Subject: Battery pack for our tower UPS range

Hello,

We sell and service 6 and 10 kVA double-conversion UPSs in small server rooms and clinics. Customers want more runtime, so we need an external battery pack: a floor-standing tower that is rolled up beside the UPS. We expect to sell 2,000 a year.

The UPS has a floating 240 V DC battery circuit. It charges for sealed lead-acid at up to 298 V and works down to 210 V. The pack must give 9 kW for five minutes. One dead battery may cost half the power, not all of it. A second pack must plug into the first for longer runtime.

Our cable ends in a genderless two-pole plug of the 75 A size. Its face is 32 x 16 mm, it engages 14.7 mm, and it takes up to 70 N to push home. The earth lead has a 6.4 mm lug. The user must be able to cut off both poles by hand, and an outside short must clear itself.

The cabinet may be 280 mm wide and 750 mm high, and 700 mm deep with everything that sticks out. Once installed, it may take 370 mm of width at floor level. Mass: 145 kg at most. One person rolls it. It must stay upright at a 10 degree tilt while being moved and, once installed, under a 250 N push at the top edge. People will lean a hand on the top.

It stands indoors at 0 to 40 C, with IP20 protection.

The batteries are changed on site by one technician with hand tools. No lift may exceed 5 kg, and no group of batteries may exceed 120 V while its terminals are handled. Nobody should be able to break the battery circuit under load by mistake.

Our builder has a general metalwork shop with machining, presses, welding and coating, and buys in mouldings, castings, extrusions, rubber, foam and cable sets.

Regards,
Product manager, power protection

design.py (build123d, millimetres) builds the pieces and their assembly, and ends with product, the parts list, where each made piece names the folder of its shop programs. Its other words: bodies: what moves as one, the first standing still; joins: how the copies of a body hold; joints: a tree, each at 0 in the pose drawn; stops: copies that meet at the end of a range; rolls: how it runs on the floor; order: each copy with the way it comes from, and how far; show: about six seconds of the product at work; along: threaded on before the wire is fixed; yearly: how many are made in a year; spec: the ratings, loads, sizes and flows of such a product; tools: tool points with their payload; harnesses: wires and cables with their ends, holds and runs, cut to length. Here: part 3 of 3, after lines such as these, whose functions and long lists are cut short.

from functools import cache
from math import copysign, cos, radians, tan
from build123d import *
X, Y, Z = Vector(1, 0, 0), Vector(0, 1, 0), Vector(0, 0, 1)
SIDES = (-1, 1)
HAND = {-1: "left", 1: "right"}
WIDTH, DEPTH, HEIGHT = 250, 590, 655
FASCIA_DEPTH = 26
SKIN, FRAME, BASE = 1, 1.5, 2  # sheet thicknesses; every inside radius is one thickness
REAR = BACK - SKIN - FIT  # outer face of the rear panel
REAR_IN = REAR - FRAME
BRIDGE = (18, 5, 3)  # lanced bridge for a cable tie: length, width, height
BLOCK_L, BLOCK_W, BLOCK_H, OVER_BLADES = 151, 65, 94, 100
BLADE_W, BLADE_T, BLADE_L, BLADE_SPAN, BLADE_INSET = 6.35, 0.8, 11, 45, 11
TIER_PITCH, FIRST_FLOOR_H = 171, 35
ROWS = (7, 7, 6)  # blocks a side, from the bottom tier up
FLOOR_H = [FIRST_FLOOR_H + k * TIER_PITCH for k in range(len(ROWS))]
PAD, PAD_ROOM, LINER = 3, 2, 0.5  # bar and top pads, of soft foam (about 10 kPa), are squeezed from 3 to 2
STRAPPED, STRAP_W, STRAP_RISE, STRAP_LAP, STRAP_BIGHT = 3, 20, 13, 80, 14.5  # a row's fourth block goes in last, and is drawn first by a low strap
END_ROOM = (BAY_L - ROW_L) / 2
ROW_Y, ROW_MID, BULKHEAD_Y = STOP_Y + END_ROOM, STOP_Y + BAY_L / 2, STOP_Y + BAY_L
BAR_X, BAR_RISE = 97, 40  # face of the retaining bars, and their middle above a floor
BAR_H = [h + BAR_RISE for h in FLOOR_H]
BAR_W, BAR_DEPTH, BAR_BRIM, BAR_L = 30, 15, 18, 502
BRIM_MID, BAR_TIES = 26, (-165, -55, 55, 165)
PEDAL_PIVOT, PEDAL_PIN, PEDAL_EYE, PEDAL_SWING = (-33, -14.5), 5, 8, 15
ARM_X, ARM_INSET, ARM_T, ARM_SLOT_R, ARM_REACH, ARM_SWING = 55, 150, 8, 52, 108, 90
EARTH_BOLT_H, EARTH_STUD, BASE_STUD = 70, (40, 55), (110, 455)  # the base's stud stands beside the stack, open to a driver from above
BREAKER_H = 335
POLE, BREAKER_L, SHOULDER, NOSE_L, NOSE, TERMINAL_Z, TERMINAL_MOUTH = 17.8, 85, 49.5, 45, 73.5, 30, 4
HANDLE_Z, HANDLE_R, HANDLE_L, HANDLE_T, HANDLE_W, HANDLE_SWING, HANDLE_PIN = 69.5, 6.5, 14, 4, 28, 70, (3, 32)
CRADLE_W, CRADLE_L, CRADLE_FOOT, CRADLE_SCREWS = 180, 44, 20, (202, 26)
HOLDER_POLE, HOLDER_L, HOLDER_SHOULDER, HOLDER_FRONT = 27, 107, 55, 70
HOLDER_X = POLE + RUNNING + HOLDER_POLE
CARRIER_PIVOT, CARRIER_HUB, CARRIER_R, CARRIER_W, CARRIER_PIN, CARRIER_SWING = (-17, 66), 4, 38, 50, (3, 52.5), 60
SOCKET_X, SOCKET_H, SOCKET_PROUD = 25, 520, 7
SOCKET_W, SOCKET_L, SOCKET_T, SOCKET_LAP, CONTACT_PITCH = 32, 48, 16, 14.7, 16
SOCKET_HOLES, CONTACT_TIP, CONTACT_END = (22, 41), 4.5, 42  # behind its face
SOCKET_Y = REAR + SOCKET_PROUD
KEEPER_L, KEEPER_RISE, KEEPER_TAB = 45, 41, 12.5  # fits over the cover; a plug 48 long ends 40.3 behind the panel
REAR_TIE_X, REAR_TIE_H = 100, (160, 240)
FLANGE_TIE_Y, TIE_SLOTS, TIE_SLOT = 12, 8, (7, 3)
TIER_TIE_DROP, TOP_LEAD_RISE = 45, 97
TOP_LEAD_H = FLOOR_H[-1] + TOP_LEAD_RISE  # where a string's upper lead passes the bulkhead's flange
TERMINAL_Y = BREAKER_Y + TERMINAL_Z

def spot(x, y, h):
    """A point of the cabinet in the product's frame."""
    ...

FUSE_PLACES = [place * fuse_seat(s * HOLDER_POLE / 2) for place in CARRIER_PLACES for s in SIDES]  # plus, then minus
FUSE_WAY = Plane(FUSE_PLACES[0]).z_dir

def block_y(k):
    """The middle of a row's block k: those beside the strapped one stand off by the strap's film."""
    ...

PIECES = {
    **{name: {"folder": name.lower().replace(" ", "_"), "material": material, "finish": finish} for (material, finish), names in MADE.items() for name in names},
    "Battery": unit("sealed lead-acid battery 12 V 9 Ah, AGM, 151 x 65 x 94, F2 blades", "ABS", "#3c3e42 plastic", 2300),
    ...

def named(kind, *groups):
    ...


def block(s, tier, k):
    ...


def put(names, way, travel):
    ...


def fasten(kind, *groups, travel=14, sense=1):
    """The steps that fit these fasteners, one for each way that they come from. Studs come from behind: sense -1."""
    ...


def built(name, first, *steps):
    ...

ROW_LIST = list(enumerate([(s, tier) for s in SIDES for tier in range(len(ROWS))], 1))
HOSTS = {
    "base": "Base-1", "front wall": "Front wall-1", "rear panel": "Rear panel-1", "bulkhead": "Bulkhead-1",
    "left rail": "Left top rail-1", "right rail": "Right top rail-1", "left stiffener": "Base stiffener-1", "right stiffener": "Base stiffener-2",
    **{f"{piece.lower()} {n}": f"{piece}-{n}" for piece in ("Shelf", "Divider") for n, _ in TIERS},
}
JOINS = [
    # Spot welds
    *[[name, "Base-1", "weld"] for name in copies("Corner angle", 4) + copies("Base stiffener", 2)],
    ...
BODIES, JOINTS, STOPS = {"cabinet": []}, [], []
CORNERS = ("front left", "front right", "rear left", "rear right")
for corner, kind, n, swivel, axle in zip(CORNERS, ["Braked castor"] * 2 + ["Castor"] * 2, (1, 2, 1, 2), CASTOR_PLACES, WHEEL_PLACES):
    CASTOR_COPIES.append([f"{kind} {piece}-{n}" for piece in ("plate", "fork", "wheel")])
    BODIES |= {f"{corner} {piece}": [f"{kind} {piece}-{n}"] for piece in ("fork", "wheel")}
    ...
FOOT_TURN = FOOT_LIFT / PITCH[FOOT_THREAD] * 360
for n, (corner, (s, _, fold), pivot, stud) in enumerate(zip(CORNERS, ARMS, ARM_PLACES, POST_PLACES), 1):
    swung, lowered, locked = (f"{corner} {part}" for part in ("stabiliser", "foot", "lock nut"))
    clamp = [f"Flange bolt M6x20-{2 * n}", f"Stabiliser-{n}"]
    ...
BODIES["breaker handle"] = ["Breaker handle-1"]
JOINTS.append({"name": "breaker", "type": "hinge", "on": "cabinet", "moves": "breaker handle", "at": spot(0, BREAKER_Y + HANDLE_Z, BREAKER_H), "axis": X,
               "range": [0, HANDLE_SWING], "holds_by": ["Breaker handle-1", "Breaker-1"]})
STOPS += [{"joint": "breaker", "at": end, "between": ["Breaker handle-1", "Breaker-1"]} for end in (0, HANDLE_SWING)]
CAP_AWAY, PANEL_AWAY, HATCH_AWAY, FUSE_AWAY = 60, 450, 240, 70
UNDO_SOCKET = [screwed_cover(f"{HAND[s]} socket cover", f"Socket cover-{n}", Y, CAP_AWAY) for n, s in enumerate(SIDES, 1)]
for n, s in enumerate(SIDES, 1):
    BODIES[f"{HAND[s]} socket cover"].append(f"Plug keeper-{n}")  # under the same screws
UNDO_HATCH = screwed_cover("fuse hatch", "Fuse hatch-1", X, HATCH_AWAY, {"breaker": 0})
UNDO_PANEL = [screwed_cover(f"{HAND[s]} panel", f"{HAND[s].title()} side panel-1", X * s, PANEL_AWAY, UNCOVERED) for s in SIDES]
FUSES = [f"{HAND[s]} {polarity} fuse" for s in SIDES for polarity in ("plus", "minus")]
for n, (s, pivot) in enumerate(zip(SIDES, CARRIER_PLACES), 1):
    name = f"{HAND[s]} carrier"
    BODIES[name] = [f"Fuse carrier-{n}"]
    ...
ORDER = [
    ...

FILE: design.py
    built("breaker", ["DIN rail-1"], put(["Breaker-1", "Breaker handle-1"], X, 110), *[put([f"@{HAND[s]} fuse holder"], X * s, 80) for s in SIDES],
          put(["Breaker bracket-1"], -Y, 90), *fasten("Pan screw M4x6", "din rail", travel=90)),
    *[built(f"{HAND[s]} socket", [f"Socket-{n}", f"Socket contact-{2 * n - 1}", f"Socket contact-{2 * n}"], put([f"Socket bracket-{n}"], X * s, 10),
            *fasten("Pan screw M3x20", f"{HAND[s]} socket", travel=22)) for n, s in enumerate(SIDES, 1)],
    built("rear panel", ["Rear panel-1"], *fasten("Clinch nut M6", "rear panel", travel=5), *fasten("Earth stud M6", "rear panel", travel=18, sense=-1),
          *fasten("Standoff M4x16", "rear panel", travel=18, sense=-1), put(["@breaker"], -Y, 40), *fasten("Pan screw M4x6", "breaker bracket"),
          put(["@left socket"], -Y, 30), put(["@right socket"], -Y, 30), *fasten("Pan screw M4x6", "socket brackets"),
          *fasten("Conical washer M6", "earth"), *fasten("Flange bolt M6x10", "earth"), *fasten("Flange nut M6", "rear panel"),
          put(["Breaker guard-1"], Y, 30), *fasten("Pan screw M4x6", "guard")),
    put(["@rear panel"], Y, 90), *fasten("Flange bolt M5x10", "rear panel"), *fasten("Pan screw M4x6", "stay"), *fasten("Flange nut M6", "base", travel=40),
    *[step for s in SIDES for step in (
        built(f"{HAND[s]} rail", [HOSTS[f"{HAND[s]} rail"]], *fasten("Clinch nut M4", f"{HAND[s]} rail", travel=5)), put([f"@{HAND[s]} rail"], Z, 40))],
    *fasten("Pan screw M4x6", "rails front", "rails rear"),
    built("fascia", ["Fascia-1"], put(["Fascia bracket-1"], Y, 25)), put(["@fascia"], -Y, 40), *fasten("Pan screw M4x6", "fascia"),
    # Rows, from the bottom up: the outer blocks go in clear of the end pads and are slid against them, the strapped one last
    *[step for n, (s, tier) in sorted(ROW_LIST, key=lambda row: row[1][1]) for step in (
        {"put": [f"Liner-{n}"], "path": [Z * 5, X * s * 130]},
        *[{"put": [block(s, tier, k)], "path": [Y * copysign(END_ROOM, STRAPPED - k), X * s * 130]} for k in (*range(STRAPPED), *range(ROWS[tier] - 1, STRAPPED, -1))],
        built(f"strapped block {n}", [block(s, tier, STRAPPED)], put([f"Pull strap-{n}"], X * s, 90)), put([f"@strapped block {n}"], X * s, 130),
        built(f"bar {n}", [f"Retaining bar-{n}"], put([f"Bar pad-{n}"], X * -s, 10)), put([f"@bar {n}"], X * s, 40))],
    *fasten("Pan screw M4x6", "bars"),
    # The rows are linked and shielded; only then do the row plugs close the strings
    *[put([f"Terminal shield-{n}" for n, (side, _) in ROW_LIST if side == s], X * s, 40) for s in SIDES],
    *fasten("Pan screw M4x6", "shields", "shield roofs", travel=40),
    # Covers
    *[step for name, covers, way in (("top cover", ["Top cover-1"], Z), ("left panel", ["Left side panel-1"], -X), ("right panel", ["Right side panel-1"], X),
                                     ("left socket cover", ["Socket cover-1", "Plug keeper-1"], Y), ("right socket cover", ["Socket cover-2", "Plug keeper-2"], Y))
      for step in (*[put([copy], way, 30) for copy in covers], *fasten("Flush screw M4x6", name), *fasten("Pan screw M4x6", name))],
    put(["Fuse hatch-1"], X, HATCH_AWAY), *fasten("Pan screw M4x6", "fuse hatch"),
]

# The only supply is the pack itself: 240 V DC, 50 A, both poles floating; the UPS charges it at up to 298 V.
#   Each side is one string of twenty blocks, 25 A on silicone AWG10, which bears 51 A. Its long leads are sleeved over their insulation.
#   Each pole: string -> 32 A gG fuse (clears at 1.6 x 32 = 51 A) -> twin ferrule in the 63 A breaker -> twin ferrule -> both 75 A sockets,
#   on silicone AWG6, which bears the 1.45 x 63 = 91 A at which the breaker trips. A short outside (650 A a string for 3 ms, 1,300 A2s)
#   trips the breaker before a fuse melts (1,800 A2s at least).
#   Earth: bolt and stud on the rear panel -> stud in the base; frame and covers are bonded through their screws, on bare seats.
#   Service: stabilisers down, breaker off, hatch out, lock-off clip on the handle, both carriers open, sides off. Three row plugs a side, outside the shields, part the
#   string into rows of 84 V (95 when full). Then the shields come off, and each bar with its lead still tied to it; the strapped block comes first.
#   Each row is refilled before the next is emptied, or the pack tips too easily.
STRING_AMPS, PACK_AMPS = 25, 50
STRING_WIRE, MAIN_WIRE = "AWG10 silicone", "AWG6 silicone"
POLARITY = {1: ("plus", "+", "red"), -1: ("minus", "-", "black")}  # plus is the right pole of the breaker and of each holder
ROW_PLUGS = ("blue", "yellow", "white")
LINK_FREE, LINK_R, LINK_RISE = 115, 18, 100  # a short link hangs in a round loop: its radius, and its middle above the floor
WIRE_R = 3.5  # over the sleeve
TROUGH_X = BAR_X + BAR_DEPTH - FRAME - BRIDGE[2] - WIRE_R  # where a row's lead lies, tied to its bar's upper brim
ON_BENCH = named("Pan screw M4x6", "socket brackets")[-1]  # the rear panel is wired before it goes on
ROWS_IN = named("Pan screw M4x6", "bars")[-1]  # the rows are wired once the last bar is screwed on
SHIELDED = named("Pan screw M4x6", "shield roofs")[-1]
RECEPTACLE_DROP = 4  # from a blade's root to its receptacle
LOOP_X, ARCH, JUMPER_DROP, JUMPER_PASS = 80, 35, 45, 8  # how the leads swing round the flange, over the holders, and under them past each other
PLUG_X, PLUG_Y, PLUG_RISE = 107, 514, 15  # the row plugs lie beside the bulkhead's flange
# Free lengths of wire, from one end or tie to the next
FREE = {
    "blade to trough": 92, "along trough": 111, "trough to low plug": 80, "trough to tier plug": 120, "plug to flange": 47, "flange to blade": 140,
    "blade to top tie": 115, "flange to holder": 140, "plug to panel": 75, "up panel": 82, "panel to bracket": 102, "bracket to holder": 148,
    "inner jumper": 105, "outer jumper": 110, "socket plus": 180, "socket minus": 165, "earth": 140,
}


def blade(s, tier, k, end):
    """A sleeved receptacle on the front (-1) or rear (1) blade of a block. Plus is the rear blade on the left, the front one on the right."""
    point = spot(s * (FRAME / 2 + OVER_BLADES - BLADE_T / 2), block_y(k) + end * BLADE_SPAN / 2, FLOOR_H[tier] + LINER + BLOCK_L - BLADE_INSET - RECEPTACLE_DROP)
    return {"on": block(s, tier, k), "by": "spade 6.3", "at": point, "out": -Z, "after": ROWS_IN}


def cage(copy, x, length, end):
    """A ferrule in the lower (-1) or upper (1) terminal of a modular unit."""
    return {"on": copy, "by": "ferrule", "at": spot(x, TERMINAL_Y, BREAKER_H + end * (length / 2 - TERMINAL_MOUTH)), "out": Z * end}


def breaker_pole(sign, end):
    return cage("Breaker-1", sign * POLE / 2, BREAKER_L, end)


def fuse_pole(s, sign, end):
    return cage(f"Fuse holder-{1 + (s > 0)}", s * HOLDER_X + sign * HOLDER_POLE / 2, HOLDER_L, end)


def row_plug(s, tier, mate, half):
    """One half of the plug pair at the rear end of a row's lead: the lead's own (1), or the one that stays in the cabinet (-1)."""
    h, out = (FLOOR_H[tier] + PLUG_RISE, Z) if tier else (BAR_H[tier] + BRIM_MID, -Y)
    return {"by": "Powerpole 1", "mates": mate, "at": spot(s * PLUG_X, PLUG_Y, h), "out": out * half, "keyed": f"{ROW_PLUGS[tier]} housings", "after": SHIELDED}


def lead(name, net, first, last, via, wire, amps, after, holds=None, sleeved=False):
    run = ["a", *via, "b"]
    return {"name": name, "after": after, "ends": {"a": first, "b": last}, "holds": holds or {},
            "runs": [{"via": run, "cover": "sleeve"} if sleeved else run], "wires": [[net, "a.1", "b.1", wire, amps]]}


def string_lead(name, net, first, last, via, after, ties):
    return lead(name, net, first, last, via, f"{STRING_WIRE} {'red' if net.endswith('+') else 'black'}", STRING_AMPS, after, ties, sleeved=True)


def tie(copy, x, y, h, along):
    return {"tie": copy, "at": spot(x, y, h), "along": along}


def flange_tie(s, h, along):
    return {**tie("Bulkhead-1", s * (BAR_X + WIRE_R), BULKHEAD_Y + FLANGE_TIE_Y, h, along), "after": ROWS_IN}


def row_net(s, tier):
    """The net of a row's front blade; the bottom row's is an end of the string."""
    return HAND[s].title() + (f"{tier + 1}0" if tier else POLARITY[s][1])


def top_lead(s):
    """From the top row's rear block, round the flange to the inner pole of the string's fuse holder."""
    side = HAND[s].title()
    via = [FREE["blade to top tie"], "flange", FREE["flange to holder"], spot(s * LOOP_X, TERMINAL_Y + WIRE_R, TOP_LEAD_H)]
    return string_lead(f"{side} top lead", side + POLARITY[-s][1], blade(s, len(ROWS) - 1, ROWS[-1] - 1, 1), fuse_pole(s, -s, 1), via, ON_BENCH, {"flange": flange_tie(s, TOP_LEAD_H, Y)})


def row_lead(s, tier):
    """From a row's front block along its bar to the row plug. It is tied to the bar alone."""
    side, bar = HAND[s].title(), f"Retaining bar-{tier + 1 + len(ROWS) * (s > 0)}"
    ties = {f"t{n}": tie(bar, s * TROUGH_X, ROW_MID + y, BAR_H[tier] + BRIM_MID, Y) for n, y in enumerate(BAR_TIES, 1)}
    via = [stop for name in ties for stop in (FREE["blade to trough" if name == "t1" else "along trough"], name)]
    via += [FREE["trough to tier plug"], spot(s * PLUG_X, BULKHEAD_Y, BAR_H[tier] + BRIM_MID)] if tier else [FREE["trough to low plug"]]
    plug = row_plug(s, tier, f"{side} tier link {tier}.a" if tier else f"{side} riser.a", 1)
    return string_lead(f"{side} row lead {tier + 1}", row_net(s, tier), blade(s, tier, 0, -1), plug, via, ROWS_IN, ties)


def tier_link(s, tier):
    """From a row's plug to the rear block of the row beneath."""
    side, h = HAND[s].title(), FLOOR_H[tier]
    via = [FREE["plug to flange"], "flange", FREE["flange to blade"], spot(s * TROUGH_X, BULKHEAD_Y, h - TIER_PITCH / 2)]
    return string_lead(f"{side} tier link {tier}", row_net(s, tier), row_plug(s, tier, f"{side} row lead {tier + 1}.b", -1), blade(s, tier - 1, ROWS[tier - 1] - 1, 1),
                       via, ROWS_IN, {"flange": flange_tie(s, h - TIER_TIE_DROP, -Z)})


def riser(s):
    """From the bottom row's plug up the rear panel to the outer pole of the string's fuse holder."""
    side = HAND[s].title()
    ties = {f"t{n}": tie("Rear panel-1", s * REAR_TIE_X, REAR_IN - BRIDGE[2] - WIRE_R, h, Z) for n, h in enumerate(REAR_TIE_H, 1)}
    ties["bracket"] = tie("Breaker bracket-1", s * (CRADLE_W / 2 + FRAME + WIRE_R), TERMINAL_Y, BREAKER_H, Z)
    via = [FREE["plug to panel"], "t1", FREE["up panel"], "t2", FREE["panel to bracket"], "bracket", FREE["bracket to holder"], spot(s * LOOP_X, TERMINAL_Y, BREAKER_H + HOLDER_L / 2 + ARCH)]
    return string_lead(f"{side} riser", row_net(s, 0), row_plug(s, 0, f"{side} row lead 1.b", -1), fuse_pole(s, s, 1), via, ON_BENCH, ties)


def short_link(s, tier, k):
    """Between blocks k - 1 and k of a row."""
    side = HAND[s].title()
    middle = spot(s * (FRAME / 2 + OVER_BLADES), ROW_Y + k * BLOCK_W, FLOOR_H[tier] + LINK_RISE)
    loop = [middle - (Y * LINK_R).rotate(Axis.X, angle) for angle in (0, 90, 180)]
    return lead(f"{side} link {tier + 1}-{k}", f"{side}{tier + 1}{k}", blade(s, tier, k - 1, 1), blade(s, tier, k, -1), [LINK_FREE, *loop], f"{STRING_WIRE} black", STRING_AMPS, ROWS_IN)


def string(s):
    """One side's wiring. The string runs from the top row's rear block to the bottom row's front block."""
    tiers = range(len(ROWS))
    links = [short_link(s, tier, k) for tier in tiers for k in range(1, ROWS[tier])]
    return [top_lead(s), *links, *[row_lead(s, tier) for tier in tiers], *[tier_link(s, tier) for tier in tiers[1:]], riser(s)]


def jumpers(sign):
    """Join like poles of both fuse holders in one lower terminal of the breaker."""
    name, mark, colour = POLARITY[sign]
    ends = {"inner": fuse_pole(-sign, sign, -1), "outer": fuse_pole(sign, sign, -1)}
    breaker = breaker_pole(sign, -1)
    return {"name": f"Fused {name}", "after": ON_BENCH, "ends": {"breaker": breaker, **ends},
            "runs": [["breaker", FREE[f"{key} jumper"], (breaker["at"] + end["at"]) / 2 + Vector(0, sign * JUMPER_PASS, -JUMPER_DROP), key] for key, end in ends.items()],
            "wires": [[f"BAT{mark}", f"{key}.1", "breaker.1", f"{STRING_WIRE} {colour}", STRING_AMPS] for key in ends]}


def socket_leads(sign):
    """From one upper terminal of the breaker to both sockets. The "lead" ends are crimped into the contacts' barrels"""
    name, mark, colour = POLARITY[sign]
    ends = {HAND[s]: {"on": f"Socket contact-{2 * n - (sign < 0)}", "by": "lead", "at": spot(s * SOCKET_X, SOCKET_Y - CONTACT_END, SOCKET_H + sign * CONTACT_PITCH / 2), "out": -Y}
            for n, s in enumerate(SIDES, 1)}
    return {"name": f"Socket {name}", "after": ON_BENCH, "ends": {"breaker": breaker_pole(sign, 1), **ends},
            "runs": [["breaker", FREE[f"socket {name}"], key] for key in ends],
            "wires": [[f"OUT{mark}", "breaker.1", f"{key}.1", f"{MAIN_WIRE} {colour}", PACK_AMPS] for key in ends]}


HARNESSES = [
    *string(-1), *string(1), jumpers(1), jumpers(-1), socket_leads(1), socket_leads(-1),
    lead("Earth bond", "PE", {"on": "Earth stud M6-2", "by": "ring M6", "at": spot(EARTH_STUD[0], REAR_IN, EARTH_STUD[1]), "out": X, "row": -Y},
         {"on": "Earth stud M6-1", "by": "ring M6", "at": spot(*BASE_STUD, BASE), "out": Y, "row": Z, "after": "@rear panel"}, [FREE["earth"]], "16 mm2 green-yellow", 0, ON_BENCH),
]

product = {
    "name": "Tower battery pack for an online UPS, 240 V 18 Ah",
    "yearly": 2000,
    "pieces": PIECES,
    "bodies": BODIES,
    "joins": JOINS,
    "joints": JOINTS,
    "stops": STOPS,
    "rolls": {"along": -Y, "wheels": [[name, BODIES[name][0]] for name in BODIES if name.endswith("wheel")]},
    "harnesses": HARNESSES,
    "order": ORDER,
    "show": [
        {"move": {f"{corner} stabiliser": ARM_SWING for corner in CORNERS}, "seconds": 0.5},
        {"move": {"roll": 250}, "seconds": 0.8},
        {"move": {f"{corner} swivel": 180 for corner in CORNERS}, "seconds": 0.4},
        {"move": {"front left brake": PEDAL_SWING, "front right brake": PEDAL_SWING}, "seconds": 0.3},
        {"move": {f"{corner} foot": FOOT_TURN for corner in CORNERS}, "seconds": 0.4},
        {"move": {f"{corner} lock nut": FOOT_TURN for corner in CORNERS} | UNDO_SOCKET[0], "seconds": 0.4},
        {"move": {"left socket cover": CAP_AWAY}, "seconds": 0.3},
        {"move": {"breaker": HANDLE_SWING}, "seconds": 0.4},
        {"move": {"breaker": 0}, "seconds": 0.4},
        {"move": UNDO_HATCH, "seconds": 0.4},
        {"move": {"fuse hatch": HATCH_AWAY}, "seconds": 0.5},
        {"move": UNDO_PANEL[0] | UNDO_PANEL[1], "seconds": 0.4},
        {"move": {"left carrier": CARRIER_SWING, "right carrier": CARRIER_SWING}, "seconds": 0.4},
        {"move": dict.fromkeys(FUSES, FUSE_AWAY), "seconds": 0.4},
        {"move": {"left panel": PANEL_AWAY, "right panel": PANEL_AWAY}, "seconds": 1.4},
    ],
    "spec": {
        "size": [WIDTH, round(FASCIA_DEPTH + REAR + 2 * SKIN + KEEPER_RISE), HEIGHT],  # the plug keepers stand behind the cabinet's 590
        "grams": 125000,
        "volts": 240, "amps": PACK_AMPS, "hz": 0, "ka": 1.3, "bil_kv": 4, "watts_lost": 490, "cooling": "AN", "ip": 20,  # DC; the loss lasts five minutes
        "loads": [{"on": "Socket-1", "newtons": 70, "way": -Y, "at": spot(-SOCKET_X, SOCKET_Y, SOCKET_H)}],  # the plug is pushed home
        "swap": {"pull": -X, "grip": "Pull strap-1", "release": "left panel", "live": False, "tools": True},  # the row's shield, links and bar come off too
        "mates": [
            ["DIN rail-1", "DIN rail"], ["Breaker-1", "DIN foot"], ["Fuse holder-1", "DIN foot"], ["Fuse holder-2", "DIN foot"],
            ["String fuse-1", "fuse 14x51", FUSE_PLACES[0].position, FUSE_WAY], ["Fuse carrier-1", "holder 14x51", FUSE_PLACES[0].position, FUSE_WAY],
            ["Earth stud M6-1", "stud M6"], ["Socket-1", "power pole 75"], ["Socket-2", "power pole 75"],
        ],
    },
}
